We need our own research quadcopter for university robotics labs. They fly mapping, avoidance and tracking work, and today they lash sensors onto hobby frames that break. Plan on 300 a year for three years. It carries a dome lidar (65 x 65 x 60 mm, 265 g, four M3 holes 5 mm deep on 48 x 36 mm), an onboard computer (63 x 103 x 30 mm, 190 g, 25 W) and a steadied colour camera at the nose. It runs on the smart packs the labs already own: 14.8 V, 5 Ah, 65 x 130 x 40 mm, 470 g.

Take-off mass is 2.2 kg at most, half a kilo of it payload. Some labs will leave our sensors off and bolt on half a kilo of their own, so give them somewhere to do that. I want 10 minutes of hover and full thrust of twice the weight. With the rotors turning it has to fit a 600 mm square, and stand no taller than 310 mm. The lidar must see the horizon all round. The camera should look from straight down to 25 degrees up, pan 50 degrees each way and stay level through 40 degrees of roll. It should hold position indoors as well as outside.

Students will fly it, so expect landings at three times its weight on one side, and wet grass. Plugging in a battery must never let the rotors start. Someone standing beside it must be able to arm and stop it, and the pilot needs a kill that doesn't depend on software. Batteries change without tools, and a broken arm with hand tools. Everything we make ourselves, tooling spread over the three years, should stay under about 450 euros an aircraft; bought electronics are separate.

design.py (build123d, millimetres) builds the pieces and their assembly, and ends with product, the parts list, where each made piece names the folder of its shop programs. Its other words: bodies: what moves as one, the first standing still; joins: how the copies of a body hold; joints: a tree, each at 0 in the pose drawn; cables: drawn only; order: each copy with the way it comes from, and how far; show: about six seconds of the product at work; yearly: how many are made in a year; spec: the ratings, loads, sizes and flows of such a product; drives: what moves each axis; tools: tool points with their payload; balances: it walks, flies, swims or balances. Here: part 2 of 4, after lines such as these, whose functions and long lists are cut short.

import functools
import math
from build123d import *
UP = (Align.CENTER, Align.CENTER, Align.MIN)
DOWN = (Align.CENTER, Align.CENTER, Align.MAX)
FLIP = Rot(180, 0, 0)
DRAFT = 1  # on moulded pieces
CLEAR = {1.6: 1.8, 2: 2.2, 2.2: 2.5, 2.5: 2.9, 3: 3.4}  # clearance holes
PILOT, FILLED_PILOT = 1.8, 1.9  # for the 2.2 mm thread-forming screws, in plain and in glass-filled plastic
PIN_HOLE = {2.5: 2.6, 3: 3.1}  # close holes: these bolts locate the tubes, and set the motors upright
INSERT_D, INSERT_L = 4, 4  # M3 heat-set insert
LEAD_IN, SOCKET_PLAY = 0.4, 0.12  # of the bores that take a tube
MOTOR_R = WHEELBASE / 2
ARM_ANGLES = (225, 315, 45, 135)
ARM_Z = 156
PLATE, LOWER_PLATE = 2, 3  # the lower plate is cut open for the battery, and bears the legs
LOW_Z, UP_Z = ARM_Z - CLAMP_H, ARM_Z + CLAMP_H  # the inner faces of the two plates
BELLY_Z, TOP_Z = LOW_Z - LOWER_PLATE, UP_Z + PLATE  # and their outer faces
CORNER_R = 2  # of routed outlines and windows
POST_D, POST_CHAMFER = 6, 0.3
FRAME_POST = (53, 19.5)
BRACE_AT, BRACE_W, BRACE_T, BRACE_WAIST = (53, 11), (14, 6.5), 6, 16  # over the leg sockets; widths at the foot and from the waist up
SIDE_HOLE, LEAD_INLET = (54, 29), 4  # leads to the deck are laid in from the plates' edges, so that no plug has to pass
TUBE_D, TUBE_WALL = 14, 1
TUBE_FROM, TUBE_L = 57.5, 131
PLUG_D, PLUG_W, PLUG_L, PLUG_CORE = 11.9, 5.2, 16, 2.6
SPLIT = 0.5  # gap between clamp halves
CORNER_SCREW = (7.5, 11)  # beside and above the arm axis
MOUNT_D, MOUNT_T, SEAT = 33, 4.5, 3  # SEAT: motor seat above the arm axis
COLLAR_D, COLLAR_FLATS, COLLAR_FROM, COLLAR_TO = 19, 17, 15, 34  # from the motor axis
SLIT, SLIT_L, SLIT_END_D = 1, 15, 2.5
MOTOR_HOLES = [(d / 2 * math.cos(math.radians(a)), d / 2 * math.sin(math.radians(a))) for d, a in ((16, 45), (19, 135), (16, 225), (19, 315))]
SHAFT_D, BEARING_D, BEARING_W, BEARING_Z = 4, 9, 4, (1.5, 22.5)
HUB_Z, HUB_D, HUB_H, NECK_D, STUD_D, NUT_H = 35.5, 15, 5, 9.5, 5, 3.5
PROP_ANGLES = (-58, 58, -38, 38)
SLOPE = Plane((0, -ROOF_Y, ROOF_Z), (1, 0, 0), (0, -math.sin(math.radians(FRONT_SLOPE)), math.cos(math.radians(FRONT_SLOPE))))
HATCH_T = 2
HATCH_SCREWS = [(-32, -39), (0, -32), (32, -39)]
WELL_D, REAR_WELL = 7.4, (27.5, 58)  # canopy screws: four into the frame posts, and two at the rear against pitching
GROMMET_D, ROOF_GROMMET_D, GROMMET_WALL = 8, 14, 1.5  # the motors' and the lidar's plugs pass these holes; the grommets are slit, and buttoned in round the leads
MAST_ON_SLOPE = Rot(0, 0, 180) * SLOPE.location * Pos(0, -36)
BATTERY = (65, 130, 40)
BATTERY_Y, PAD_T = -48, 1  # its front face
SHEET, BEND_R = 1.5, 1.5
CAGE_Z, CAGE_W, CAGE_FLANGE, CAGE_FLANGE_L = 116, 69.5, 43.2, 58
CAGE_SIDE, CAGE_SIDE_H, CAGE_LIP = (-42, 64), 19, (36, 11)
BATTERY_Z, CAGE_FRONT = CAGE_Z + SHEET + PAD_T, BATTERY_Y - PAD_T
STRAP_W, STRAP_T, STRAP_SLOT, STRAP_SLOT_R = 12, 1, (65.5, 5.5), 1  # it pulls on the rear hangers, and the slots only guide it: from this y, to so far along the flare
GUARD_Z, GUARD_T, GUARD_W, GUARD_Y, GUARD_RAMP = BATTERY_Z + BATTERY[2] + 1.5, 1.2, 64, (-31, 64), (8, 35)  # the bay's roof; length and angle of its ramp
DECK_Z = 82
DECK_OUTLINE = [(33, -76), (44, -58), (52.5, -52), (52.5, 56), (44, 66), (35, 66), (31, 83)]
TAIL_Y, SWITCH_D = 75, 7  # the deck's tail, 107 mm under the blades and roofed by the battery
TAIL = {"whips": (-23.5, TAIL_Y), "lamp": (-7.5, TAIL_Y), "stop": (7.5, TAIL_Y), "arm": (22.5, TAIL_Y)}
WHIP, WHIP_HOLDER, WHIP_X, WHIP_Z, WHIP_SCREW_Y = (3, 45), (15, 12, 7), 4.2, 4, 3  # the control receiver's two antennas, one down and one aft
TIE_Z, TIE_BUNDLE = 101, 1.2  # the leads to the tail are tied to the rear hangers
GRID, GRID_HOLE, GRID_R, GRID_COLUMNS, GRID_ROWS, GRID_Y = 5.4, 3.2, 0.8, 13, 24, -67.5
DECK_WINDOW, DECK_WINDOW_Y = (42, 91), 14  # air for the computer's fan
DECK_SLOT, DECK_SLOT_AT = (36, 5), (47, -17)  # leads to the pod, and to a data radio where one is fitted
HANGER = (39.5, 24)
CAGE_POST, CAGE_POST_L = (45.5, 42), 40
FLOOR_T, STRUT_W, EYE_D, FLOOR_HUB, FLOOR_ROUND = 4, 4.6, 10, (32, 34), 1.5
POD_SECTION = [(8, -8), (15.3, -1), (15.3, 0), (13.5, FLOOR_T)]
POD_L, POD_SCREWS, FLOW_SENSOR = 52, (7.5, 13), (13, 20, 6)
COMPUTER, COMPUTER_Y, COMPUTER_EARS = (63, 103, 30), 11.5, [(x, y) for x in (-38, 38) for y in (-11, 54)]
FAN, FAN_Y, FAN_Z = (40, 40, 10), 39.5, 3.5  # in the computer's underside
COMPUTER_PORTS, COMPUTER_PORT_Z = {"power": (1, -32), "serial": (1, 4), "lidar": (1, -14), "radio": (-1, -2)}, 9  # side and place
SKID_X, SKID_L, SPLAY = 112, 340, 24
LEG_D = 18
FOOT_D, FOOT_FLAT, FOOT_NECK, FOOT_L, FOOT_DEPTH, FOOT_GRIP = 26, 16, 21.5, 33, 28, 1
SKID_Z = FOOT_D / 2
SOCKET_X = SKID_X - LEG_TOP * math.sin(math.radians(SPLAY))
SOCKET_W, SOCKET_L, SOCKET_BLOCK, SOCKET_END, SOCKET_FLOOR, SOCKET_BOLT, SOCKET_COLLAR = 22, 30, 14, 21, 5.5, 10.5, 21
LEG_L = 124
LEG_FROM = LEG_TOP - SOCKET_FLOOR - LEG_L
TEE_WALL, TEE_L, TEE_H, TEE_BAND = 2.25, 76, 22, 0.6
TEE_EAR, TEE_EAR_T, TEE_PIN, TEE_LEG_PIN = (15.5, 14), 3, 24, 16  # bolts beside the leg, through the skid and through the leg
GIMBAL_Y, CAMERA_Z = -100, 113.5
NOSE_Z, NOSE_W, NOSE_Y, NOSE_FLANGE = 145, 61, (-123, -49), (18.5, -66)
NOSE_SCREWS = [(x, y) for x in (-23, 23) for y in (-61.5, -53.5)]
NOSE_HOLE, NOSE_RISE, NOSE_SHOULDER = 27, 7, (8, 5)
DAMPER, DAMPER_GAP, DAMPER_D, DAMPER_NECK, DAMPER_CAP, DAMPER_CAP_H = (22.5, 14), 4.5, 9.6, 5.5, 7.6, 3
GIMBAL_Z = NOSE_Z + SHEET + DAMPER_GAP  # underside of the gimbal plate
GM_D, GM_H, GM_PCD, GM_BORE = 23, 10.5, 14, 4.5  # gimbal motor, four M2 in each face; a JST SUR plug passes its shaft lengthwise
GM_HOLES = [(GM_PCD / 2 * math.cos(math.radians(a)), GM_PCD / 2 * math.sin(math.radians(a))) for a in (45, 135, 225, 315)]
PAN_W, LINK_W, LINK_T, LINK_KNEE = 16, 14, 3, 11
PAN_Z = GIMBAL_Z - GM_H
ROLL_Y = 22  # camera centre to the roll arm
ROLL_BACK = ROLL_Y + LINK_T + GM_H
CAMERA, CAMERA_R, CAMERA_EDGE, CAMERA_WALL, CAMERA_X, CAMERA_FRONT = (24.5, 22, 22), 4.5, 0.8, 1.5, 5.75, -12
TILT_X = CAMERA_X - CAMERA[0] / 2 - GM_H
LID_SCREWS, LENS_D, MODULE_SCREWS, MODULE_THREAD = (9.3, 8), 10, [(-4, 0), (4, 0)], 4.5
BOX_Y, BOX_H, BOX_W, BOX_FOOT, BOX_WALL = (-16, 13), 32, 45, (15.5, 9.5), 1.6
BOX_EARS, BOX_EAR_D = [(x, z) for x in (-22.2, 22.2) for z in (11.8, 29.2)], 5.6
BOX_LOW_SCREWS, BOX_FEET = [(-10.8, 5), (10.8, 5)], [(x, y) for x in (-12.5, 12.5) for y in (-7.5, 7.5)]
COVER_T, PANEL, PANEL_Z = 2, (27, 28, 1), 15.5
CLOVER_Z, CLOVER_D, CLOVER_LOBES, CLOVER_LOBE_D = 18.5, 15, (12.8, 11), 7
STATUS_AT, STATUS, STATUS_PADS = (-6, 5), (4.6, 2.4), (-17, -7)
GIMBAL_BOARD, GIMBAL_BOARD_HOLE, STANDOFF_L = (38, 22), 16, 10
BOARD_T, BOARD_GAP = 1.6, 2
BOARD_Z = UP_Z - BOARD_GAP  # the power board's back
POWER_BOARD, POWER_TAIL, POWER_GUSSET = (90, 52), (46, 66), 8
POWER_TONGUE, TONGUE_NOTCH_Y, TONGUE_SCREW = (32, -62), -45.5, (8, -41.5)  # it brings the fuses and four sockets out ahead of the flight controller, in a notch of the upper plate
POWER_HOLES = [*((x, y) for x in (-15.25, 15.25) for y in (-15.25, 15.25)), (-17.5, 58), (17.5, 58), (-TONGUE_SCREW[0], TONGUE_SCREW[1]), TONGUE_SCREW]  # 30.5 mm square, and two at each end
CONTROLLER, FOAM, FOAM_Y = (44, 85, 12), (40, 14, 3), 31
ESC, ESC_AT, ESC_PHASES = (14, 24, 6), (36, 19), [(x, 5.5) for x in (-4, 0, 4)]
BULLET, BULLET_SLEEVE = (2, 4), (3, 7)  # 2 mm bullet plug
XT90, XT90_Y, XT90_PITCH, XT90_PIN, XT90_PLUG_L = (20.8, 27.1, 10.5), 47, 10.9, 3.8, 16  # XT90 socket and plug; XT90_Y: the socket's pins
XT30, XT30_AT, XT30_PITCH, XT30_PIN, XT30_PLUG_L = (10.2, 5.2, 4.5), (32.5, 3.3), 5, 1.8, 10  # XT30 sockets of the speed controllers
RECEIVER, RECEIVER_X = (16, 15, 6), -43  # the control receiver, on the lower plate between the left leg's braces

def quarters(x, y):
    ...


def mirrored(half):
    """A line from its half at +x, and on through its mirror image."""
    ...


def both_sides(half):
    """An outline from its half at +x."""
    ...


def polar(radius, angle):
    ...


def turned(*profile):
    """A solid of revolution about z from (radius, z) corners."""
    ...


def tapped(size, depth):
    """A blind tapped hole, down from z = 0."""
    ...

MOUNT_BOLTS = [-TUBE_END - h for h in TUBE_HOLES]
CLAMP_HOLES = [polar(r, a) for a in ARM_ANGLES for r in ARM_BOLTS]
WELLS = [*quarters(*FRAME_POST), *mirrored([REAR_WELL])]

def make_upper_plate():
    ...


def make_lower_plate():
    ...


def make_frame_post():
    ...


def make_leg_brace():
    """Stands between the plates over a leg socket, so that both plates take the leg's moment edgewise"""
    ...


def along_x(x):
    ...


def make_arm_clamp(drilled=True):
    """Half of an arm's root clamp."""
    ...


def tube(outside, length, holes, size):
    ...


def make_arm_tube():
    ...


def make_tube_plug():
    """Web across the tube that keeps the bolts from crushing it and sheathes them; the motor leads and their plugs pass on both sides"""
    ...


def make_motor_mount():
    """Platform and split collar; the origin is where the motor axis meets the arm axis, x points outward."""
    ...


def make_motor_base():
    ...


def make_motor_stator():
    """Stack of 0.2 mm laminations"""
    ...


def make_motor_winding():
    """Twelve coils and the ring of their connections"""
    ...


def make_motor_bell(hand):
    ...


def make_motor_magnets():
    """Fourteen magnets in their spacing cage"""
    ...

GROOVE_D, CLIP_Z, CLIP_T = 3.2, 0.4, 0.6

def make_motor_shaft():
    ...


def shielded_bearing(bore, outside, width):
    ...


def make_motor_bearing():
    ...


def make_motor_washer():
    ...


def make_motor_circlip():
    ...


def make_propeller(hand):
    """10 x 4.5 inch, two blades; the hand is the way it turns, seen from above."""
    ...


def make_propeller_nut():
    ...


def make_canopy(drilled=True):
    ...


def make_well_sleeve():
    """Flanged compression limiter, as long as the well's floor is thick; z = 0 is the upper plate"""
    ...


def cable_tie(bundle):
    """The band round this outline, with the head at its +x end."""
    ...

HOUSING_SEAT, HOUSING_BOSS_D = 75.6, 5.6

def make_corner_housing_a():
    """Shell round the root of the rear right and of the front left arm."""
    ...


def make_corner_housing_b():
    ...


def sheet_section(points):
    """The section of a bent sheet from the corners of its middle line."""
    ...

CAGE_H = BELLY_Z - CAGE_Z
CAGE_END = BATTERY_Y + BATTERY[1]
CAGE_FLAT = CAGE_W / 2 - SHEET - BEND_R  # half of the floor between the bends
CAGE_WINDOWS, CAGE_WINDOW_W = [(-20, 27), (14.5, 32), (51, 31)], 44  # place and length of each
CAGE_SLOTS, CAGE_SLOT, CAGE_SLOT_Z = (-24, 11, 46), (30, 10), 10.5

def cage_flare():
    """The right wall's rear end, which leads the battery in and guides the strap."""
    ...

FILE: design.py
def make_battery_cage():
    """Bent tray that the battery slides into from the rear; z = 0 is its underside."""
    wall, middle = (CAGE_W - SHEET) / 2, SHEET / 2
    with BuildPart() as cage:
        with BuildSketch(Plane.XZ.offset(-CAGE_SIDE[0])):
            add(sheet_section(mirrored([(CAGE_FLANGE + 2, CAGE_H - middle), (wall, CAGE_H - middle), (wall, middle)])))
            Rectangle(2 * CAGE_FLANGE, 3 * CAGE_H, mode=Mode.INTERSECT)
        extrude(amount=CAGE_SIDE[0] - CAGE_SIDE[1])
        with Locations((0, 0, CAGE_SIDE_H)):
            with GridLocations(0, CAGE_FLANGE_L + 100, 1, 2):
                Box(100, 100, 20, align=UP, mode=Mode.SUBTRACT)
        add([cage_flare(), cage_flare().mirror(Plane.YZ)])
        with BuildSketch(along_x(0)):
            add(sheet_section([(CAGE_SIDE[0] + 5, middle), (CAGE_FRONT - middle, middle), (CAGE_FRONT - middle, CAGE_LIP[1] + 2)]))
            Rectangle(200, 2 * CAGE_LIP[1], mode=Mode.INTERSECT)
        extrude(amount=CAGE_LIP[0] / 2, both=True)
        with BuildSketch() as tongue:
            with Locations((0, CAGE_SIDE[1] - 5)):
                Rectangle(2 * CAGE_FLAT - 4, CAGE_END - CAGE_SIDE[1] + 5, align=(Align.CENTER, Align.MIN))
            fillet(tongue.vertices().group_by(Axis.Y)[-1], 3)
        extrude(amount=SHEET)
        with BuildSketch():
            for y, length in CAGE_WINDOWS:
                with Locations((0, y)):
                    RectangleRounded(CAGE_WINDOW_W, length, 3)
        extrude(amount=SHEET, mode=Mode.SUBTRACT)
        with BuildSketch(along_x(0)):
            with Locations(*[(y, CAGE_SLOT_Z) for y in CAGE_SLOTS]):
                SlotOverall(*CAGE_SLOT)
        extrude(amount=CAGE_W, both=True, mode=Mode.SUBTRACT)
        with Locations(*quarters(*HANGER)):
            Hole(CLEAR[3] / 2)
    return cage.part


PAD, PAD_AT = (6, 120), (26, 20)
BUFFER, BUFFER_Z = (32, 6), 7
CUSHION, CUSHION_RAMP, CUSHION_SQUEEZE, CUSHION_AT = (12, 10), (7, 3.5), 2, (25, -47)


def make_battery_pad():
    """Rubber strip that keeps the battery from sliding"""
    return brick((*PAD, PAD_T), 1.5)


def make_battery_buffer():
    """Rubber strip on the cage's lip, which the battery stops against"""
    return brick((*BUFFER, PAD_T), 1.5)


def make_battery_cushion():
    """Foam wedge under the upper plate that holds the battery's nose down; x runs aft, y up"""
    length, height = CUSHION[0], UP_Z - BATTERY_Z - BATTERY[2] + CUSHION_SQUEEZE
    with BuildPart() as cushion:
        with BuildSketch():
            Polygon((0, 0), (0, -height), (length - CUSHION_RAMP[0], -height), (length, CUSHION_RAMP[1] - height), (length, 0), align=None)
        extrude(amount=CUSHION[1])
    return cushion.part


def make_battery():
    """Four-cell smart pack; the origin is the middle of its lower front edge."""
    with BuildPart() as pack:
        with BuildSketch():
            RectangleRounded(*BATTERY[:2], 2, align=(Align.CENTER, Align.MIN))
        extrude(amount=BATTERY[2])
        chamfer(pack.edges().filter_by(Plane.XY), 1)
        with Locations((0, 0, 23)):
            Box(56, 0.8, 14, mode=Mode.SUBTRACT)  # recess for the label
        with Locations((20, BATTERY[1], 28)):
            Cylinder(4, 1.6, rotation=(90, 0, 0), mode=Mode.SUBTRACT)  # charge button
    return pack.part


def make_battery_strap():
    """Hook-and-loop strap; each half is looped round a rear hanger, runs aft outside the cage and in through its slot, and closes on the other across the pack's tail"""
    wall, corner = CAGE_W / 2, BATTERY[0] / 2
    with BuildPart() as strap:
        with BuildSketch():
            with Locations(HANGER):
                Circle(POST_D / 2 + STRAP_T)
            with BuildLine():
                Polyline((HANGER[0] - POST_D / 2 - STRAP_T / 2, HANGER[1]), (wall + STRAP_T / 2, STRAP_SLOT[0] + STRAP_T), (corner + STRAP_T / 2, CAGE_END + STRAP_T / 2), (0, CAGE_END + STRAP_T / 2))
                offset(amount=STRAP_T / 2, side=Side.BOTH, kind=Kind.INTERSECTION)
            make_face()
            with Locations(HANGER):
                Circle(POST_D / 2, mode=Mode.SUBTRACT)
            mirror(about=Plane.YZ)
            with Locations((0, CAGE_END)):
                Rectangle(BATTERY[0] - 10, 2 * STRAP_T, align=(Align.CENTER, Align.MIN))  # the overlap
        extrude(amount=STRAP_W / 2, both=True)
    return strap.part


GUARD_BOSS_D, GUARD_RIM, GUARD_RIM_FROM, GUARD_FLOOR, GUARD_TONGUE = 7.6, 2, -26, 1.2, (26, -46.5)
GUARD_BOSSES = [*((x, y, BOARD_Z - BOARD_T) for x, y in POWER_HOLES), *((x, y, UP_Z) for x, y in mirrored([REAR_WELL]))]  # their tops
GUARD_VENTS, GUARD_VENT = [*((x, y) for x in (-7.5, 0, 7.5) for y in (-7.5, 38.5)), *mirrored([(25.5, 38.5)])], (42, 5)
GUARD_STAY, GUARD_STAY_W = [(18.5, -17.3), (29, -25)], 5  # from the front bosses to the rims, and as low as those


def make_bay_roof():
    """Smooth roof of the battery bay, ramped at its mouth; it shuts in the power board's parts, leads and screws. z = 0 is its underside"""
    (front, rear), (run, angle) = GUARD_Y, GUARD_RAMP
    rise = run * math.tan(math.radians(angle))
    with BuildPart() as roof:
        with BuildSketch(along_x(0)):
            Polygon((front, 0), (rear, 0), (rear + run, rise), (rear + run, rise + GUARD_T), (rear + run - 1, rise + GUARD_T), (rear - 1, GUARD_T), (front, GUARD_T), align=None)
        extrude(amount=GUARD_W / 2, both=True)
        with Locations((0, GUARD_RIM_FROM, GUARD_T)):
            with GridLocations(GUARD_W - GUARD_T, 0, 2, 1):
                Box(GUARD_T, rear - GUARD_RIM_FROM + GUARD_RIM, GUARD_RIM, align=(Align.CENTER, Align.MIN, Align.MIN))
        with BuildSketch():
            with Locations((0, GUARD_TONGUE[1])):
                RectangleRounded(GUARD_TONGUE[0], front - GUARD_TONGUE[1] + 2 * CORNER_R, CORNER_R, align=(Align.CENTER, Align.MIN))  # under the board's tongue, short of its sockets
        extrude(amount=GUARD_T)
        with BuildSketch():
            with Locations(*GUARD_VENTS):
                SlotOverall(*GUARD_VENT, rotation=90)
        extrude(amount=GUARD_T, mode=Mode.SUBTRACT)
        with BuildSketch():
            SlotArc(Edge.make_line(*GUARD_STAY), GUARD_STAY_W)
            mirror(about=Plane.YZ)
        extrude(amount=GUARD_T + GUARD_RIM)
        for x, y, z in GUARD_BOSSES:
            with Locations((x, y)):
                Cylinder(GUARD_BOSS_D / 2, z - GUARD_Z, align=UP)
            with Locations((x, y, z - GUARD_Z)):
                Hole(INSERT_D / 2, z - GUARD_Z - GUARD_FLOOR)
    return roof.part


def make_battery_socket():
    """Angled XT90 socket; y runs from its closed end to its mouth"""
    with BuildPart() as socket:
        Box(*XT90, align=(Align.CENTER, Align.MIN, Align.MIN))
        with BuildSketch(Plane.XZ.offset(-XT90[1])):
            add(xt90_key(-0.01))
        extrude(amount=11.3, mode=Mode.SUBTRACT)
    return socket.part


def xt90_key(play=0.0):
    with BuildSketch() as key:
        with Locations((0, XT90[2] / 2)):
            Rectangle(18.6 + 2 * play, 8.3 + 2 * play)
        chamfer(key.vertices().group_by(Axis.X)[-1], 2.4)
    return key.sketch


def make_battery_plug():
    with BuildPart() as plug:
        Box(XT90[0], XT90_PLUG_L, XT90[2], align=(Align.CENTER, Align.MIN, Align.MIN))
        chamfer(plug.edges().filter_by(Axis.Y).group_by(Axis.X)[-1], 2)
        with BuildSketch(Plane.XZ):
            add(xt90_key())
        extrude(amount=11)
    return plug.part


def grid_holes():
    """The places of the deck's square holes, less those at the window."""
    places = [((column - (GRID_COLUMNS - 1) / 2) * GRID, GRID_Y + row * GRID) for row in range(GRID_ROWS) for column in range(GRID_COLUMNS)]
    return [(x, y) for x, y in places
            if (abs(x) > DECK_WINDOW[0] / 2 + 3 or abs(y - DECK_WINDOW_Y) > DECK_WINDOW[1] / 2 + 3) and (y > GRID_Y or abs(x) < 30)]


WHIP_SCREWS = [(0, -WHIP_SCREW_Y), (0, WHIP_SCREW_Y)]


def make_deck():
    with BuildPart() as deck:
        with BuildSketch() as outline:
            Polygon(*both_sides(DECK_OUTLINE), align=None)
            fillet(outline.vertices(), CORNER_R)
            with Locations((0, DECK_WINDOW_Y)):
                RectangleRounded(*DECK_WINDOW, 2 * CORNER_R, mode=Mode.SUBTRACT)
            with Locations(DECK_SLOT_AT, (-DECK_SLOT_AT[0], DECK_SLOT_AT[1])):
                SlotOverall(*DECK_SLOT, rotation=90, mode=Mode.SUBTRACT)
            with Locations(*mirrored([(DECK_SLOT_AT[0] + DECK_SLOT[1], DECK_SLOT_AT[1])])):
                Rectangle(2 * DECK_SLOT[1], LEAD_INLET, mode=Mode.SUBTRACT)
            with Locations(TAIL["lamp"], TAIL["stop"], TAIL["arm"]):
                Circle(SWITCH_D / 2 + 0.1, mode=Mode.SUBTRACT)
            with Locations(TAIL["whips"]):
                with Locations((WHIP_X, 0)):
                    Circle(CLEAR[3] / 2, mode=Mode.SUBTRACT)
                with Locations(*WHIP_SCREWS):
                    Circle(CLEAR[2.2] / 2, mode=Mode.SUBTRACT)
            with Locations(*quarters(*HANGER), *quarters(*CAGE_POST), *COMPUTER_EARS):
                Circle(CLEAR[3] / 2, mode=Mode.SUBTRACT)
        extrude(amount=PLATE)
        with Locations(*grid_holes()):
            add(brick((GRID_HOLE, GRID_HOLE, PLATE), GRID_R), mode=Mode.SUBTRACT)
    return deck.part


def make_whip_holder():
    """Block on the deck's tail that sets the control antennas square to each other"""
    with BuildPart() as holder:
        add(brick(WHIP_HOLDER, 1.5))
        with Locations((WHIP_X, 0), Pos(-WHIP_X, 0, WHIP_Z) * Rot(90, 0, 0)):
            Hole(WHIP[0] / 2 + 0.1)
        with Locations(*[Pos(*at) * FLIP for at in WHIP_SCREWS]):
            Hole(PILOT / 2, WHIP_HOLDER[2] - 1.2)
    return holder.part


def make_control_antenna():
    """z runs from its root to its tip"""
    with BuildPart() as whip:
        Cylinder(WHIP[0] / 2, WHIP[1], align=UP)
        fillet(whip.edges().group_by(Axis.Z)[-1], 1)
    return whip.part


def make_hanger_tie():
    """Round a hanger, with the leads on its +x side"""
    with BuildSketch() as bundle:
        with Locations((TIE_BUNDLE / 2, 0)):
            SlotOverall(POST_D + TIE_BUNDLE, POST_D)
    return cable_tie(bundle.sketch)


def make_computer():
    """Onboard computer with a closed top; its fan draws from below and blows out between the fins in both flanks. z = 0 is the deck."""
    width, length, height = COMPUTER
    with BuildPart() as case:
        with Locations((0, COMPUTER_Y, 2)):
            Box(width, length, height - 2, align=UP)
        chamfer(case.edges().filter_by(Axis.Z), 4)
        with Locations((0, COMPUTER_Y + 2, FAN_Z + FAN[2])):
            Box(20, length - 16, 13, align=UP, mode=Mode.SUBTRACT)  # duct
            with GridLocations(0, 4, 1, 22):
                Box(width, 2.4, 13, align=UP, mode=Mode.SUBTRACT)  # between the fins
        with Locations((0, FAN_Y, FAN_Z)):
            Box(FAN[0] + 0.4, FAN[1] + 0.4, FAN[2], align=UP, mode=Mode.SUBTRACT)
            with GridLocations(6, 0, 6, 1):
                Box(4.6, FAN[1] - 4, FAN_Z, align=DOWN, mode=Mode.SUBTRACT)  # inlet grille
        with Locations(*[(side * width / 2, y, COMPUTER_PORT_Z) for side, y in COMPUTER_PORTS.values()]):
            Box(10, 8, 4.4, mode=Mode.SUBTRACT)  # latching sockets
        with Locations((0, COMPUTER_Y - length / 2, 13)):
            Box(38, 3, 20, mode=Mode.SUBTRACT)  # the front panel lies between two corner columns
            with GridLocations(22, 0, 2, 1):
                Box(9, 12, 3.4, mode=Mode.SUBTRACT)  # USB sockets
        with Locations((0, COMPUTER_Y - length / 2, 22)):
            with GridLocations(46, 0, 2, 1):
                Cylinder(1, 3, rotation=(90, 0, 0), mode=Mode.SUBTRACT)
        with BuildSketch():
            for x, y in COMPUTER_EARS:
                SlotCenterPoint((x - math.copysign(5, x), y), (x, y), 7)
        extrude(amount=5)
        with Locations(*COMPUTER_EARS):
            Hole(1.5)
    return case.part


def make_computer_fan():
    """Sold in the computer"""
    with BuildPart() as fan:
        add(brick(FAN, 3))
        Hole(FAN[0] / 2 - 1)
        Cylinder(9, FAN[2], align=UP)
        with PolarLocations(FAN[0] / 2 - 6, 7):
            with Locations(Pos(0, 0, FAN[2] / 2) * Rot(35, 0, 0)):
                Box(11, 8, 0.8)
    return fan.part


FLOOR_SLOT = (14, 6)  # passes the flow sensor's plug


def make_cage_floor():
    """Four struts from the posts to a hub that carries the sensor pod."""
    with BuildPart() as floor:
        with BuildSketch() as outline:
            Rectangle(*FLOOR_HUB)
            for x, y in quarters(*CAGE_POST)[:2]:
                Rectangle(2 * math.hypot(x, y), STRUT_W, rotation=math.degrees(math.atan2(y, x)))
            with Locations(*quarters(*CAGE_POST)):
                Circle(EYE_D / 2)
            fillet(outline.vertices().filter_by(lambda v: abs(v.X) < CAGE_POST[0] and abs(v.Y) < CAGE_POST[1]), 2.1)
        extrude(amount=FLOOR_T)
        fillet(floor.edges().filter_by(Plane.XY), FLOOR_ROUND)
        with BuildSketch():
            SlotOverall(*FLOOR_SLOT, rotation=90)
        extrude(amount=FLOOR_T, mode=Mode.SUBTRACT)
        with Locations(*quarters(*CAGE_POST)):
            Hole(CLEAR[3] / 2)
        with Locations(*quarters(*POD_SCREWS)):
            Hole(CLEAR[2.2] / 2)
    return floor.part


def make_sensor_pod():
    """z = 0 is the underside of the cage floor."""
    with BuildPart() as pod:
        with BuildSketch(Plane.XZ):
            Polygon(*both_sides(POD_SECTION), align=None)
        extrude(amount=POD_L / 2, both=True)
        chamfer(pod.edges().filter_by(Plane.XZ), 0.6)
        Box(40, FLOOR_HUB[1] + 5, 10, align=UP, mode=Mode.SUBTRACT)
        Box(FLOW_SENSOR[0] + 0.6, FLOW_SENSOR[1] + 0.6, FLOW_SENSOR[2] + 0.2, align=DOWN, mode=Mode.SUBTRACT)
        with BuildSketch():
            SlotOverall(16, 8, rotation=90)
        extrude(amount=-10, mode=Mode.SUBTRACT)
        with Locations(*quarters(*POD_SCREWS)):
            Hole(PILOT / 2, 6.2)
    return pod.part


def make_flow_sensor():
    """Optical flow camera and range finder, looking down"""
    with BuildPart() as sensor:
        Box(*FLOW_SENSOR, align=UP)
        with GridLocations(0, 8, 1, 2):
            Cylinder(3.2, 1.4, align=DOWN)
    return sensor.part


# ---------------------------------------------------------------- landing gear

LEG_HOLES = [LEG_L - SOCKET_BOLT + SOCKET_FLOOR]

SKID_HOLES = [SKID_L / 2 - TEE_PIN, SKID_L / 2 + TEE_PIN]


def make_leg_tube():
    with BuildPart() as leg:
        add(tube(LEG_D, LEG_L, LEG_HOLES, PIN_HOLE[3]))
        with Locations(Pos(0, 0, TEE_LEG_PIN - LEG_FROM) * Rot(0, 90, 0)):
            Hole(PIN_HOLE[2.5] / 2)
    return leg.part


def make_skid_tube():
    return tube(TUBE_D, SKID_L, SKID_HOLES, PIN_HOLE[2.5])


SOCKET_TOP = Plane(Rot(0, SPLAY, 0))  # the lower plate, seen from the socket
SOCKET_THREAD, SOCKET_BORE, SOCKET_SCREWS = 8.2, 16, [(BRACE_AT[0], s * BRACE_AT[1]) for s in (-1, 1)]


def make_leg_socket():
    """Slit clamp under the lower plate, which the leg's bolt closes about its inner wall; z runs up the leg, x outward."""
    with BuildPart() as socket:
        with Locations((0, 0, -SOCKET_BLOCK)):
            Box(SOCKET_W, SOCKET_L, 2 * SOCKET_BLOCK, align=UP)
            chamfer(socket.edges().filter_by(Axis.Z), 2)
            Cylinder(SOCKET_COLLAR / 2, SOCKET_END - SOCKET_BLOCK, align=DOWN)
        split(bisect_by=SOCKET_TOP, keep=Keep.BOTTOM)
        r = (LEG_D + SOCKET_PLAY) / 2
        add(turned((0, -SOCKET_END), (r + LEAD_IN, -SOCKET_END), (r, LEAD_IN - SOCKET_END), (r, -SOCKET_FLOOR), (0, -SOCKET_FLOOR)), mode=Mode.SUBTRACT)
        Hole(SOCKET_BORE / 2)
        Box(SOCKET_W, SLIT, 2 * SOCKET_END, align=(Align.MIN, Align.CENTER, Align.CENTER), mode=Mode.SUBTRACT)  # parts the outer wall from mouth to seat
        with Locations(Pos(0, 0, -SOCKET_BOLT) * Rot(90, 0, 0)):
            Hole(CLEAR[3] / 2)
        with Locations(*[SOCKET_TOP.location * Pos(x - SOCKET_X, y) for x, y in SOCKET_SCREWS]):
            add(tapped(3, SOCKET_THREAD), mode=Mode.SUBTRACT)
    return socket.part


TEE_PAD, TEE_LEG_PAD, TEE_SPOT = 1.6, 1.1, 7.4  # walls under the spot faces, and their width
TEE_EARS = [(SPLIT / 2 + TEE_EAR_T, s * TEE_EAR[0], TEE_EAR[1]) for s in (-1, 1)]  # the seats of the bolts' heads
TEE_PINS = [(TUBE_D / 2 + TEE_PAD, s * TEE_PIN, 0) for s in (-1, 1)] + [(LEG_D / 2 + TEE_LEG_PAD, 0, TEE_LEG_PIN)]


def tee_room():
    """The two tubes as they lie in a tee."""
    with BuildPart() as room:
        Cylinder(TUBE_D / 2, 2 * TEE_L, rotation=(90, 0, 0))
        with Locations((0, 0, LEG_FROM)):
            Cylinder(LEG_D / 2, 2 * TEE_H, align=UP)
    return room.part


def make_tee_half():
    """The skid runs along y, the leg up z; the halves meet across x."""
    skid, leg = TUBE_D / 2 + TEE_WALL, LEG_D / 2 + TEE_WALL
    with BuildPart() as tee:
        with BuildSketch():
            Polygon(*[(x, y) for y, x in both_sides([(TEE_L / 2, 0), (TEE_L / 2 - 0.3, skid + TEE_BAND), (TEE_L / 2 - 9, skid + TEE_BAND), (TEE_L / 2 - 9.6, skid)])], align=None)
        revolve(axis=Axis.Y)
        add(turned((0, 0), (skid - 1, 0), (leg, LEG_FROM - 2), (leg, TEE_H - 9.6), (leg + TEE_BAND, TEE_H - 9), (leg + TEE_BAND, TEE_H - 0.3), (0, TEE_H)))
        split(bisect_by=along_x(SPLIT / 2))
        with BuildSketch(along_x(SPLIT / 2)) as web:
            Polygon(*both_sides([(TEE_PIN + 4, 5), (TEE_EAR[0] + 2.5, TEE_EAR[1] + 4.5)]), align=None)
            fillet(web.vertices().group_by(Axis.Y)[-1], 4)
        extrude(amount=TEE_EAR_T, taper=DRAFT)
        for x, y, z in TEE_PINS:
            with BuildSketch(along_x(x)):
                with Locations((y, z)):
                    Circle(TEE_SPOT / 2)
            extrude(amount=TEE_WALL + TEE_BAND, taper=-3 * DRAFT, mode=Mode.SUBTRACT)
        add(tee_room(), mode=Mode.SUBTRACT)
        with Locations(*[along_x(0).location * Pos(y, z) for x, y, z in TEE_EARS + TEE_PINS]):
            Hole(CLEAR[2.5] / 2)
    return tee.part


FOOT_BALL = math.sqrt(FOOT_D**2 - FOOT_FLAT**2) / 2  # from the flat end to the widest ring


def make_foot():
    """Foam cap; z runs from its mouth to its flat end."""
    with BuildPart() as foot:
        with BuildSketch(Plane.XZ):
            with BuildLine():
                centre, r = FOOT_L - FOOT_BALL, (TUBE_D - FOOT_GRIP) / 2
                waist = centre - math.sqrt(FOOT_D**2 - FOOT_NECK**2) / 2
                Polyline((FOOT_FLAT / 2, FOOT_L), (0, FOOT_L), (0, FOOT_DEPTH), (r, FOOT_DEPTH), (r, 0.8), (r + 0.8, 0), (FOOT_NECK / 2 - 1, 0), (FOOT_NECK / 2 - 0.2, 0.8), (FOOT_NECK / 2, waist))
                ThreePointArc((FOOT_NECK / 2, waist), (FOOT_D / 2, centre), (FOOT_FLAT / 2, FOOT_L))
            make_face()
        revolve(axis=Axis.Z)
    return foot.part


# ---------------------------------------------------------------- gimbal

NOSE_H = UP_Z - NOSE_Z
NOSE_WINDOW, NOSE_WINDOW_Y = (46, 25), -66.5
NOSE_SLOT, NOSE_SLOT_AT = (34, 7.5), (-71, 10.5)
CLINCH_HOLE = 4.2
DAMPER_ROUND, DAMPER_WALL, DAMPER_BORE = 1.6, 0.7, 3


def make_nose_bracket():
    """Bent channel that hangs from the upper plate and carries the dampers; z = 0 is its underside."""
    wall, middle = (NOSE_W - SHEET) / 2, SHEET / 2
    with BuildPart() as bracket:
        with BuildSketch(Plane.XZ.offset(-NOSE_Y[0])):
            add(sheet_section(mirrored([(NOSE_FLANGE[0] - 2, NOSE_H - middle), (wall, NOSE_H - middle), (wall, middle)])))
            with Locations((0, NOSE_H)):
                Rectangle(2 * NOSE_FLANGE[0], 10, mode=Mode.SUBTRACT)
        extrude(amount=NOSE_Y[0] - NOSE_Y[1])
        with BuildSketch(along_x(0)):
            Polygon((NOSE_Y[0], NOSE_RISE), (NOSE_FLANGE[1] - NOSE_SHOULDER[0], NOSE_H - NOSE_SHOULDER[1]), (NOSE_FLANGE[1], NOSE_H - NOSE_SHOULDER[1]), (NOSE_FLANGE[1], NOSE_H + 1), (NOSE_Y[0], NOSE_H + 1), align=None)
        extrude(amount=NOSE_W, both=True, mode=Mode.SUBTRACT)
        with BuildSketch():
            with Locations((0, NOSE_WINDOW_Y)):
                RectangleRounded(*NOSE_WINDOW, 3)
            with Locations((0, GIMBAL_Y)):
                Circle(NOSE_HOLE / 2)
                with Locations(*quarters(*DAMPER)):
                    Circle(DAMPER_NECK / 2)
        extrude(amount=SHEET, mode=Mode.SUBTRACT)
        with BuildSketch(along_x(0)):
            with Locations(NOSE_SLOT_AT):
                SlotOverall(*NOSE_SLOT)
        extrude(amount=NOSE_W, both=True, mode=Mode.SUBTRACT)
        with Locations(*[(x, y, NOSE_H) for x, y in NOSE_SCREWS]):
            Hole(CLINCH_HOLE / 2, SHEET)
    return bracket.part


def make_damper():
    """Hollow silicone ball that buttons into both plates."""
    neck, cap, top = DAMPER_NECK / 2, DAMPER_CAP / 2, DAMPER_GAP + PLATE
    with BuildPart() as damper:
        add(turned((0, -SHEET - DAMPER_CAP_H), (neck - 0.2, -SHEET - DAMPER_CAP_H), (cap, -SHEET - 1), (cap, -SHEET), (neck, -SHEET), (neck, 0), (DAMPER_D / 2, 0), (DAMPER_D / 2, DAMPER_GAP),
                   (neck, DAMPER_GAP), (neck, top), (cap, top), (cap, top + 1), (neck - 0.2, top + DAMPER_CAP_H), (0, top + DAMPER_CAP_H)))
        fillet(damper.edges().filter_by(GeomType.CIRCLE).group_by(SortBy.RADIUS)[-1], DAMPER_ROUND)
        with BuildSketch(Plane.XZ) as hollow:
            with Locations((0, DAMPER_WALL)):
                Rectangle(DAMPER_D / 2 - DAMPER_WALL, DAMPER_GAP - 2 * DAMPER_WALL, align=Align.MIN)
            fillet(hollow.vertices().group_by(Axis.X)[-1], DAMPER_ROUND - DAMPER_WALL)
        revolve(axis=Axis.Z, mode=Mode.SUBTRACT)
        Hole(DAMPER_BORE / 2)
    return damper.part


def make_gimbal_plate():
    with BuildPart() as plate:
        with BuildSketch() as outline:
            Rectangle(2 * DAMPER[0] + 10.5, 2 * DAMPER[1] + 10.5)
            with GridLocations(0, 2 * DAMPER[1] + 12, 1, 2):
                Trapezoid(32, 7, 90, mode=Mode.SUBTRACT)
            fillet(outline.vertices().filter_by(lambda v: abs(v.X) > DAMPER[0]), 5)
            fillet(outline.vertices().filter_by(lambda v: abs(abs(v.Y) - DAMPER[1] - 2.5) < 0.01), CORNER_R)
        extrude(amount=PLATE)
        Hole(LEAD_HOLE / 2)
        with Locations(*quarters(*DAMPER)):
            Hole(DAMPER_NECK / 2)
        with Locations(*GM_HOLES):
            Hole(CLEAR[2] / 2)
        with Locations(*BOX_FEET):
            Hole(CLEAR[2.2] / 2)
    return plate.part


def box_outline(inset=0.0):
    """The gimbal housing seen from the front."""
    with BuildSketch() as outline:
        Polygon(*both_sides([(BOX_FOOT[0], 0), (BOX_W / 2, BOX_FOOT[1]), (BOX_W / 2, BOX_EARS[-1][1]), (BOX_EARS[-1][0], BOX_H)]), align=None)
        if inset:
            offset(amount=-inset, kind=Kind.INTERSECTION)
        with Locations(*BOX_EARS):
            Circle(BOX_EAR_D / 2, mode=Mode.SUBTRACT if inset else Mode.ADD)
    return outline.sketch


BOX_PORT, BOX_PORT_Z = (24, 14), 11  # a fingertip reaches the latches of the board's two rear sockets


def make_gimbal_housing():
    """Holds the gimbal board; z = 0 is the gimbal plate, the origin on the pan axis."""
    front, depth = Plane.XZ.offset(-BOX_Y[0]), BOX_Y[1] - BOX_Y[0]
    with BuildPart() as housing:
        with BuildSketch(front):
            add(box_outline())
        extrude(amount=-depth)
        with BuildSketch(front):
            add(box_outline(BOX_WALL))
            with GridLocations(25, 0, 2, 1):
                Rectangle(9, 14.4, mode=Mode.SUBTRACT)  # ledges for the lower screws
        extrude(amount=BOX_WALL - depth, mode=Mode.SUBTRACT)
        Cylinder(7.9, 2 * BOX_WALL, mode=Mode.SUBTRACT)  # over the pan motor's screws and its shaft
        with Locations(*GM_HOLES):
            Cylinder(2.3, 5, mode=Mode.SUBTRACT)
        with Locations(*[front.location * Pos(*at) for at in BOX_EARS + BOX_LOW_SCREWS]):
            Hole(PILOT / 2, 6.8)
        with Locations(*BOX_FEET):
            Hole(PILOT / 2, 5.4)
        with BuildSketch(Plane.XZ.offset(-BOX_Y[1])):
            with Locations((-GIMBAL_BOARD_HOLE, CLOVER_Z), (GIMBAL_BOARD_HOLE, CLOVER_Z)):
                Circle(CLEAR[2] / 2 + 0.1)
            with Locations((0, BOX_PORT_Z)):
                RectangleRounded(*BOX_PORT, 4)
        extrude(amount=BOX_WALL, mode=Mode.SUBTRACT)
    return housing.part


def clover(play=0.0):
    with BuildSketch() as leaf:
        Circle(CLOVER_D / 2 + play)
        with GridLocations(*CLOVER_LOBES, 2, 2):
            Circle(CLOVER_LOBE_D / 2 + play)
    return leaf.sketch


def make_gimbal_cover():
    """Front cover; x and y lie as the housing's x and z, z points forward."""
    with BuildPart() as cover:
        with BuildSketch():
            add(box_outline())
        extrude(amount=COVER_T)
        with BuildSketch(Plane.XY.offset(COVER_T)):
            with Locations((0, PANEL_Z)):
                RectangleRounded(PANEL[0] + 1, PANEL[1], 2.5)
            with Locations((0, CLOVER_Z)):
                add(clover(0.2), mode=Mode.SUBTRACT)
        extrude(amount=PANEL[2])
        with Locations(*BOX_EARS, *BOX_LOW_SCREWS):
            Hole(CLEAR[2.2] / 2)
        with Locations((0, CLOVER_Z)):
            with GridLocations(*CLOVER_LOBES, 2, 2):
                Hole(CLEAR[2] / 2)
        with BuildSketch():
            with Locations(STATUS_AT):
                SlotOverall(*STATUS, rotation=90)
        extrude(amount=COVER_T + PANEL[2], mode=Mode.SUBTRACT)
    return cover.part


def make_heat_spreader():
    """Four-lobed plate in the cover, over the video encoder."""
    with BuildPart() as spreader:
        with BuildSketch():
            add(clover())
        extrude(amount=PANEL[2])
        with GridLocations(*CLOVER_LOBES, 2, 2):
            Hole(CLEAR[2] / 2)
    return spreader.part


def make_status_lamp():
    with BuildPart() as lamp:
        with BuildSketch():
            SlotOverall(STATUS[0] - 0.1, STATUS[1] - 0.1, rotation=90)
        extrude(amount=COVER_T + PANEL[2])
    return lamp.part


ENCODER = (20, 18, 4)


def make_video_encoder():
    """Behind the cover"""
    with BuildPart() as module:
        Box(*ENCODER, align=DOWN)
        with GridLocations(*CLOVER_LOBES, 2, 2):
            Hole(1)
    return module.part


def make_gimbal_board():
    """Controller and three motor drivers"""
    with BuildPart() as board:
        with BuildSketch():
            RectangleRounded(*GIMBAL_BOARD, 1)
        extrude(amount=BOARD_T)
        with GridLocations(2 * GIMBAL_BOARD_HOLE, 0, 2, 1):
            Hole(1.1)
    return board.part


GM_BASE, GM_CAP, GM_SHAFT, GM_BEARING, GM_BEARING_Z = 3.5, 3, 6, (10, 2.5), (1.5, 5)


def make_gimbal_stator():
    """Base with angle sensor, bearing tube and nine wound teeth; z = 0 is its mounting face."""
    with BuildPart() as stator:
        Cylinder(GM_D / 2, GM_BASE, align=UP)
        chamfer(stator.edges().filter_by(GeomType.CIRCLE), 0.3)
        with BuildSketch(Plane.XY.offset(GM_BASE)):
            Circle(9.2)
            with PolarLocations(8.5, 9, 25):
                Rectangle(2.6, 1, mode=Mode.SUBTRACT)
        extrude(amount=GM_H - GM_BASE - GM_CAP - 0.4)
        Hole(GM_BEARING[0] / 2 - 0.6)
        with Locations((0, 0, GM_BEARING_Z[0] - 2), (0, 0, GM_BEARING_Z[1])):
            Cylinder(GM_BEARING[0] / 2, GM_BEARING[1] + 2, align=UP, mode=Mode.SUBTRACT)
        with Locations(*GM_HOLES):
            Hole(1, GM_BASE + 0.1)
    return stator.part


def make_gimbal_rotor():
    """Magnet cup on a hollow shaft."""
    with BuildPart() as rotor:
        r, rim = GM_D / 2, GM_BASE + 0.3
        add(turned((GM_BORE / 2, 0.4), (GM_SHAFT / 2, 0.4), (GM_SHAFT / 2, GM_H - GM_CAP), (3.5, GM_H - GM_CAP), (3.5, GM_H - GM_CAP + 0.1), (9.5, GM_H - GM_CAP + 0.1), (9.5, rim), (r, rim),
                   (r, GM_H - GM_CAP - 0.3), (r - 0.3, GM_H - GM_CAP), (r, GM_H - GM_CAP + 0.3), (r, GM_H - 0.4), (r - 0.4, GM_H), (GM_BORE / 2, GM_H)))
        with Locations(*[(x, y, GM_H) for x, y in GM_HOLES]):
            Hole(1, GM_CAP)
    return rotor.part


def make_gimbal_bearing():
    return shielded_bearing(GM_SHAFT + 0.04, *GM_BEARING)


PAN_DROP = PAN_Z - CAMERA_Z
LEAD_HOLE, PAN_LEAD_Z, ROLL_LEAD_Y = 5.5, -13.8, ROLL_Y - 3.8
PAN_SLOT, PAN_SINK_D = (22, 4), 4.5  # leads and screw heads lie inside the pan arm, clear of the camera's corners
BUSH_FLANGE, BUSH_L, SHORT_BUSH_L = (7, 0.8), 2.8, 1.4


def make_lead_bush(length):
    """Nylon bush that keeps the gimbal's leads off the edge of a hole"""
    bore, shank, flange = GM_BORE / 2, LEAD_HOLE / 2 - 0.05, BUSH_FLANGE[0] / 2
    return turned((bore, -length), (shank, -length), (shank, 0), (flange, 0), (flange, BUSH_FLANGE[1]), (bore + 0.4, BUSH_FLANGE[1]), (bore, BUSH_FLANGE[1] - 0.4))


def make_pan_arm():
    """Cranked link from the pan motor to the roll motor; the origin is on the pan rotor's face."""
    back, end, inside = ROLL_BACK + LINK_T, GM_PCD / 2 + 3, LINK_T * math.tan(math.radians(22.5))
    with BuildPart() as arm:
        with BuildSketch(along_x(0)) as profile:
            Polygon((-end, 0), (back - LINK_KNEE + 2, 0), (back, 2 - LINK_KNEE), (back, -PAN_DROP - end), (ROLL_BACK, -PAN_DROP - end),
                    (ROLL_BACK, 2 - LINK_KNEE - inside), (back - LINK_KNEE + 2 - inside, -LINK_T), (-end, -LINK_T), align=None)
            fillet(profile.vertices().filter_by(lambda v: v.X > 0 and v.Y > -PAN_DROP), 3.5)
        extrude(amount=PAN_W / 2, both=True)
        with BuildSketch():
            SlotCenterPoint((0, PAN_SLOT[0] / 2), (0, PAN_SLOT[0]), PAN_SLOT[1])
        extrude(amount=-LINK_T, mode=Mode.SUBTRACT)
        with Locations(*[Pos(x, y, -LINK_T) * FLIP for x, y in GM_HOLES]):
            CounterSinkHole(CLEAR[2] / 2, PAN_SINK_D / 2, LINK_T, 90)
        for place in (Pos(), Pos(0, ROLL_BACK, -PAN_DROP) * Rot(90, 0, 0)):
            with Locations(place):
                Hole(LEAD_HOLE / 2, 2 * LINK_T)
                with Locations(*GM_HOLES):
                    Hole(CLEAR[2] / 2, 2 * LINK_T)
        with Locations(Pos(0, ROLL_BACK, PAN_LEAD_Z) * Rot(90, 0, 0)):
            Hole(LEAD_HOLE / 2, 2 * LINK_T)
    return arm.part


ROLL_BOSS = (8.5, 2.5)


def make_roll_arm():
    """Angled link from the roll motor to the tilt motor; the origin is where the three axes cross."""
    outside = TILT_X - LINK_T
    with BuildPart() as arm:
        with BuildSketch(along_x(outside)) as leg:
            Circle(GM_D / 2)
            Rectangle(ROLL_Y + LINK_T, LINK_W, align=(Align.MIN, Align.CENTER))
            fillet(leg.vertices().filter_by(lambda v: 0 < v.X < GM_D / 2), 3.5)
        extrude(amount=LINK_T)
        with BuildSketch(along_x(outside)):
            with Locations((ROLL_Y, 0)):
                Rectangle(LINK_T, LINK_W, align=(Align.MIN, Align.CENTER))
        extrude(amount=GM_PCD / 2 + 1.5 - outside)
        with BuildSketch(along_x(outside)):
            Circle(ROLL_BOSS[0] / 2)
        extrude(amount=-ROLL_BOSS[1])
        for place in (along_x(outside).location, Pos(0, ROLL_Y, 0) * Rot(90, 0, 0)):
            with Locations(place):
                Hole(LEAD_HOLE / 2, 2 * LINK_T)
                with Locations(*GM_HOLES):
                    Hole(CLEAR[2] / 2, 2 * LINK_T)
        with Locations(along_x(outside).location * Pos(ROLL_LEAD_Y, 0)):
            Hole(LEAD_HOLE / 2, 2 * LINK_T)
    return arm.part


LID_THREAD, CAMERA_FACE, BEZEL = 4.5, 2, (13.4, 0.8)
ACCESS_D = 2.2


def make_camera_case():
    """Cup that is open to the rear; the origin is on the tilt axis, in its middle."""
    width, depth, height = CAMERA
    front, rear = Plane.XZ.offset(-CAMERA_FRONT), Plane.XZ.offset(-CAMERA_FRONT - depth)
    with BuildPart() as case:
        with BuildSketch(front):
            RectangleRounded(width, height, CAMERA_R)
        extrude(amount=-depth)
        chamfer(case.edges().group_by(Axis.Y)[0], CAMERA_EDGE)
        with BuildSketch(rear) as room:
            Rectangle(width - 2 * CAMERA_WALL, height - 2 * CAMERA_WALL)
            chamfer(room.vertices(), 5.3)
            fillet(room.vertices(), 4.1)
        extrude(amount=depth - CAMERA_FACE, mode=Mode.SUBTRACT)
        with Locations(front):
            CounterBoreHole(LENS_D / 2, BEZEL[0] / 2, BEZEL[1], 2 * CAMERA_FACE)
        with Locations(*[rear.location * Pos(*at) * FLIP for at in quarters(*LID_SCREWS)]):
            add(tapped(1.6, LID_THREAD), mode=Mode.SUBTRACT)
        with Locations(along_x(-width / 2)):
            Hole(LEAD_HOLE / 2, 2 * CAMERA_WALL)
        with Locations(*[along_x(0).location * Pos(s * GM_PCD / 2, 0) for s in (-1, 1)]):
            Hole(ACCESS_D / 2)  # the two screws on the left, and the driver's way to them on the right
    return case.part


def make_camera_lid():
    """Closes the rear of the case"""
    with BuildPart() as lid:
        with BuildSketch():
            RectangleRounded(CAMERA[0], CAMERA[2], CAMERA_R)
        extrude(amount=SHEET)
        with Locations(*quarters(*LID_SCREWS), *MODULE_SCREWS):
            Hole(CLEAR[1.6] / 2)
    return lid.part


def make_camera_module():
    """Sensor, inertial unit and lens barrel; z runs back from the case's front."""
    with BuildPart() as module:
        add(turned((0, 1.6), (3.6, 1.6), (3.6, 1.1), (3.2, 1.1), (3.2, 0.6), (LENS_D / 2 - 0.05, 0.2), (LENS_D / 2 - 0.05, CAMERA_FACE), (6, CAMERA_FACE), (6, 10), (0, 10)))
        with Locations((0, 0, 10)):
            Box(14, 14, CAMERA[1] - 10, align=UP)
        with Locations(*[(x, y, CAMERA[1]) for x, y in MODULE_SCREWS]):
            Hole(0.8, MODULE_THREAD)
    return module.part


def make_camera_lens():
    with BuildPart() as lens:
        with BuildSketch(Plane.XZ):
            with BuildLine():
                Polyline((0, 0.3), (0, 1.6), (3.6, 1.6), (3.6, 1.1), (3.2, 1.1))
                RadiusArc((3.2, 1.1), (0, 0.3), 6.8)
            make_face()
        revolve(axis=Axis.Z)
    return lens.part


# ---------------------------------------------------------------- electronics under the canopy

POWER_OUTLINE = [(POWER_TONGUE[0] / 2, POWER_TONGUE[1]), (POWER_TONGUE[0] / 2, -POWER_BOARD[1] / 2), (POWER_BOARD[0] / 2, -POWER_BOARD[1] / 2), (POWER_BOARD[0] / 2, POWER_BOARD[1] / 2), (POWER_TAIL[0] / 2 + POWER_GUSSET, POWER_BOARD[1] / 2),
                 (POWER_TAIL[0] / 2, POWER_BOARD[1] / 2 + POWER_GUSSET), (POWER_TAIL[0] / 2, POWER_TAIL[1])]


def power_board_outline():
    with BuildSketch() as outline:
        Polygon(*both_sides(POWER_OUTLINE), align=None)
        fillet(outline.vertices(), CORNER_R)
    return outline.sketch


def make_power_board():
    with BuildPart() as board:
        extrude(power_board_outline(), BOARD_T)
        with Locations(*POWER_HOLES):
            Hole(1.6)
        with Locations(*quarters(*XT30_AT)):
            with GridLocations(XT30_PITCH, 0, 2, 1):
                Hole(XT30_PIN / 2)
        with Locations(*mirrored([(XT90_PITCH / 2, XT90_Y)])):
            Hole(XT90_PIN / 2)
    return board.part


def brick(size, radius):
    with BuildPart() as block:
        with BuildSketch():
            RectangleRounded(*size[:2], radius)
        extrude(amount=size[2])
    return block.part


def make_flight_controller():
    with BuildPart() as unit:
        add(brick(CONTROLLER, 4))
        chamfer(unit.edges().group_by(Axis.Z)[-1], 1.2)
        with Locations((0, 0, CONTROLLER[2])):
            with GridLocations(16, 9, 2, 8):
                Box(11, 4.4, 7, mode=Mode.SUBTRACT)  # latching sockets
    return unit.part


def make_foam_pad():
    return brick(FOAM, 2)


def make_speed_controller():
    with BuildPart() as unit:
        Box(*ESC, align=UP)
        fillet(unit.edges().filter_by(Axis.Y), 1.2)
        with Locations(*[(x, y, ESC[2]) for x, y in ESC_PHASES]):
            Hole(BULLET[0] / 2 - 0.01, BULLET[1] + 0.5)
    return unit.part


def make_phase_plug():
    pin, sleeve = BULLET[0] / 2, BULLET_SLEEVE[0] / 2
    return turned((0, -BULLET[1]), (pin - 0.4, -BULLET[1]), (pin, 0.4 - BULLET[1]), (pin, 0), (sleeve, 0), (sleeve, BULLET_SLEEVE[1]), (0, BULLET_SLEEVE[1]))


def xt30_outline(inset=0.0):
    with BuildSketch() as key:
        Rectangle(XT30[0] - 2 * inset, XT30[1] - 2 * inset)
        chamfer(key.vertices().group_by(Axis.X)[-1], 1.6 - 0.6 * inset)
    return key.sketch


XT30_NOSE, XT30_WALL = 5.5, 0.6


def make_drive_socket():
    with BuildPart() as socket:
        extrude(xt30_outline(), XT30[2])
        extrude(xt30_outline(XT30_WALL), XT30[2] + XT30_NOSE)
    return socket.part


def make_drive_plug():
    with BuildPart() as plug:
        extrude(xt30_outline(), XT30_PLUG_L)
        extrude(xt30_outline(XT30_WALL + 0.01), XT30_NOSE + 0.3, mode=Mode.SUBTRACT)
    return plug.part


def make_control_receiver():
    return brick(RECEIVER, 1)


SWITCH_DEPTH = 9


def panel_unit(*cap):
    """Sealed barrel with its leads potted in, and the profile of what stands above its bezel."""
    r = SWITCH_D / 2
    return turned((0, -SWITCH_DEPTH), (r, -SWITCH_DEPTH), (r, 0), (5, 0), (5, 1), (4.4, 1.6), *cap)


def make_arming_switch():
    return panel_unit((2.6, 1.6), (2.6, 2), (0, 2))


def make_stop_button():
    return panel_unit((2.6, 1.6), (2.6, 3), (4.5, 3), (4.5, 4.4), (3.5, 5), (0, 5))


def make_drive_lamp():
    return panel_unit((3, 1.6), (3, 4), (2, 5.5), (0, 6))


def make_grommet(panel, hole=GROMMET_D):
    r, bore = hole / 2, hole / 2 - GROMMET_WALL
    with BuildPart() as grommet:
        add(turned((bore, 1.6), (r + 1.5, 1.6), (r + 1.5, 0), (r, 0), (r, -panel), (r + 1.5, -panel), (r + 1.5, -panel - 1.6), (bore, -panel - 1.6)))
        fillet(grommet.edges().filter_by(GeomType.CIRCLE).group_by(SortBy.RADIUS)[-1], 0.5)
    return grommet.part


# ---------------------------------------------------------------- standard parts

HEADS = {"ISO4762": {1.6: (3, 1.6, 1.5), 2: (3.8, 2, 1.5), 2.5: (4.5, 2.5, 2), 3: (5.5, 3, 2.5)}, "ISO7380": {2.5: (4.7, 1.4, 1.5), 3: (5.7, 1.65, 2)}, "ISO10642": {2: (4.5, 1.24, 1.3), 3: (6.7, 1.86, 2)}, "TAPPING": {2.2: (4.2, 1.8, 0)}}


@functools.cache
def make_screw(standard, size, length):
    (across, high, key), r = HEADS[standard][size], size / 2
    head = across / 2
    crown = {"ISO4762": [(r, 0), (head, 0), (head, 0.9 * high), (0.92 * head, high), (0, high)],
             "ISO7380": [(r, 0), (head, 0), (head, 0.15 * high), (0.88 * head, 0.45 * high), (0.68 * head, 0.78 * high), (0.45 * head, high), (0, high)],
             "ISO10642": [(r, -high), (head, 0), (0, 0)],
             "TAPPING": [(r, 0), (head, 0), (head, 0.55 * high), (0.67 * head, high), (0, high)]}[standard]
    tip = [(0.2, -length), (r, 0.8 * size - length)] if standard == "TAPPING" else [(0.77 * r, -length), (r, 0.12 * size - length)]
    with BuildPart() as screw:
        add(turned((0, -length), *tip, *crown))
        with BuildSketch(Plane.XY.offset(crown[-1][1])):
            if key:
                RegularPolygon(key / 2, 6, major_radius=False)
            else:
                Rectangle(2.2, 0.5)
                Rectangle(0.5, 2.2)
        extrude(amount=-0.55 * high, mode=Mode.SUBTRACT)
    return screw.part


def hexagon(size, flats, height, collar=0.0):
    """A nut or standoff; a lock nut has a round collar on top."""
    with BuildPart() as nut:
        with BuildSketch():
            RegularPolygon(flats / 2, 6, major_radius=False)
        extrude(amount=height)
        if collar:
            Cylinder(0.47 * flats, height + collar, align=UP)
        Hole(size / 2)
    return nut.part


def make_clinch_nut():
    return turned((1.5, -0.9), (CLINCH_HOLE / 2, -0.9), (CLINCH_HOLE / 2, 0), (3.15, 0), (3.15, 1.5), (1.5, 1.5))


def make_insert():
    return turned((1.5, 0), (1.5, -INSERT_L), (INSERT_D / 2, -INSERT_L), (INSERT_D / 2, 0))


CUP_H, TEE_NUT = 2, (2.3, 1.5)


def make_cup_washer():
    return turned((1.6, 0), (5, 0), (5, 0.8), (4.2, CUP_H), (3.35, CUP_H), (1.6, CUP_H - 1.76))


# ---------------------------------------------------------------- places

ARMS = [Rot(0, 0, a) * Pos(0, 0, ARM_Z) for a in ARM_ANGLES]
MOUNTS = [arm * Pos(MOTOR_R, 0, 0) for arm in ARMS]
MOTORS = [mount * Pos(0, 0, SEAT) for mount in MOUNTS]
ROTORS = [Pos(motor.position) * Rot(0, 0, a) for motor, a in zip(MOTORS, PROP_ANGLES)]
SHELL = Pos(0, 0, ARM_Z)
FRONT = SHELL * SLOPE.location
HATCH_TOPS = [FRONT * Pos(x, y, HATCH_T + (0 if x else 0.5)) for x, y in HATCH_SCREWS]
MAST = SHELL * MAST_ON_SLOPE
WHIP_SEAT = Pos(*TAIL["whips"], DECK_Z + PLATE)
WHIPS = [WHIP_SEAT * Pos(WHIP_X, 0, WHIP_HOLDER[2]) * FLIP, WHIP_SEAT * Pos(-WHIP_X, -WHIP_HOLDER[1] / 2, WHIP_Z) * Rot(-90, 0, 0)]
HANGER_TIES = [Pos(x, y, TIE_Z) * Rot(0, 0, 90) for x, y in mirrored([HANGER])]
LEGS = [Rot(0, 0, a) * Pos(SKID_X, 0, SKID_Z) * Rot(0, -SPLAY, 0) for a in (0, 180)]
BOX = Pos(0, GIMBAL_Y, GIMBAL_Z + PLATE)
COVER = BOX * Pos(0, BOX_Y[0], 0) * Rot(90, 0, 0)
BOX_BACK = BOX * Pos(0, BOX_Y[1] - BOX_WALL, CLOVER_Z) * Rot(90, 0, 0)
CROSS = Pos(0, GIMBAL_Y, CAMERA_Z)
CASE = CROSS * Pos(CAMERA_X, 0, 0)
CASE_FRONT = CASE * Pos(0, CAMERA_FRONT, 0) * Rot(-90, 0, 0)
GIMBAL_MOTORS = [Pos(0, GIMBAL_Y, GIMBAL_Z) * FLIP, CROSS * Pos(0, ROLL_BACK, 0) * Rot(90, 0, 0), CROSS * Pos(TILT_X, 0, 0) * Rot(0, 90, 0)]
BUSHES = [*(Pos(0, GIMBAL_Y + ROLL_BACK + LINK_T, z) * Rot(-90, 0, 0) for z in (PAN_Z + PAN_LEAD_Z, CAMERA_Z)),
          GIMBAL_MOTORS[1] * Pos(0, 0, GM_H + LINK_T), *(CROSS * Pos(TILT_X - LINK_T - boss, y, 0) * Rot(0, -90, 0) for boss, y in ((0, ROLL_LEAD_Y), (ROLL_BOSS[1], 0)))]
CLOVER_SCREWS = quarters(CLOVER_LOBES[0] / 2, CLOVER_LOBES[1] / 2)
CORNERS = [tuple(math.copysign(1, v) for v in polar(1, a)) for a in ARM_ANGLES]
ESCS = [Pos(sx * ESC_AT[0], sy * ESC_AT[1], TOP_Z) * Rot(0, 0, 90 - 90 * sy) for sx, sy in CORNERS]
DRIVE_SOCKETS = [Pos(sx * XT30_AT[0], sy * XT30_AT[1], BOARD_Z) * Rot(0, 0, 90 - 90 * sx) for sx, sy in CORNERS]


def at(points, z, turn=Pos()):
    return [Pos(x, y, z) * turn for x, y in points]


def on(places, *offsets):
    return [place * offset for place in places for offset in offsets]


def put(places, piece):
    return [place * piece for place in places]


if __name__ == "__main__":
    assembly = Compound(children=[
        Pos(0, 0, BELLY_Z) * make_lower_plate(),  # Lower plate-1
        Pos(0, 0, UP_Z) * make_upper_plate(),  # Upper plate-1
        *put(at(quarters(*FRAME_POST), LOW_Z), make_frame_post()),  # Frame post
        *put(at(quarters(*FRAME_POST), BELLY_Z, FLIP), make_screw("ISO7380", 3, 8)),  # Frame screw
        *put(at(quarters(*BRACE_AT), LOW_Z), make_leg_brace()),  # Leg brace

        *put(on(ARMS, Pos(TUBE_FROM, 0, 0) * FLIP) + on(ARMS, Pos(TUBE_FROM, 0, 0)), make_arm_clamp()),  # Arm clamp
        *put(at(CLAMP_HOLES, BELLY_Z, FLIP), make_screw("ISO4762", 3, 40)),  # Clamp bolt
        *put(at(CLAMP_HOLES, TOP_Z), hexagon(3, 5.5, 2.4, 1.6)),  # Clamp nut
        *put(on(ARMS, along_x(TUBE_FROM).location), make_arm_tube()),  # Arm tube
        *put(on(ARMS, along_x(TUBE_FROM).location, along_x(TUBE_FROM + TUBE_L - PLUG_L).location), make_tube_plug()),  # Tube plug
        *put(MOUNTS, make_motor_mount()),  # Motor mount
        *put(on(MOUNTS, *[Pos(x, 0, COLLAR_FLATS / 2) for x in MOUNT_BOLTS]), make_screw("ISO4762", 3, 22)),  # Mount bolt
        *put(on(MOUNTS, *[Pos(x, 0, -COLLAR_FLATS / 2) * FLIP for x in MOUNT_BOLTS]), hexagon(3, 5.5, 2.4, 1.6)),  # Mount nut
        *put(on(MOTORS, *at(MOTOR_HOLES, -MOUNT_T, FLIP)), make_screw("ISO7380", 3, 8)),  # Motor screw
        *put(MOTORS, make_motor_base()),  # Motor base
        *put(MOTORS, make_motor_stator()),  # Motor stator
        *put(MOTORS, make_motor_winding()),  # Motor winding
        *put(on(MOTORS, *[Pos(0, 0, z) for z in BEARING_Z]), make_motor_bearing()),  # Motor bearing
        *put(ROTORS[0::2], make_motor_bell("ccw")),  # Motor bell
        *put(ROTORS[1::2], make_motor_bell("cw")),  # Motor bell CW
        *put(ROTORS, make_motor_magnets()),  # Motor magnets
        *put(ROTORS, make_motor_shaft()),  # Motor shaft
        *put(on(ROTORS, Pos(0, 0, CLIP_Z + CLIP_T)), make_motor_washer()),  # Motor washer
        *put(on(ROTORS, Pos(0, 0, CLIP_Z)), make_motor_circlip()),  # Motor circlip
        *put(on(ROTORS[0::2], Pos(0, 0, HUB_Z)), make_propeller("ccw")),  # Propeller CCW
        *put(on(ROTORS[1::2], Pos(0, 0, HUB_Z)), make_propeller("cw")),  # Propeller CW
        *put(on(ROTORS[0::2], Pos(0, 0, HUB_Z + HUB_H)), make_propeller_nut()),  # Propeller nut
        *put(on(ROTORS[1::2], Pos(0, 0, HUB_Z + HUB_H)), make_propeller_nut()),  # Propeller nut CW
        *put([SHELL * Rot(0, 0, a) for a in (180, 0)], make_corner_housing_a()),  # Corner housing A
        *put([SHELL * Rot(0, 0, a) for a in (180, 0)], make_corner_housing_b()),  # Corner housing B
        *put(on(ARMS, *[along_x(HOUSING_SEAT).location * Pos(s * CORNER_SCREW[0], CORNER_SCREW[1]) for s in (-1, 1)]), make_screw("TAPPING", 2.2, 19)),  # Housing screw
        SHELL * make_canopy(),  # Canopy-1
        *put(at(WELLS, TOP_Z), make_well_sleeve()),  # Well sleeve
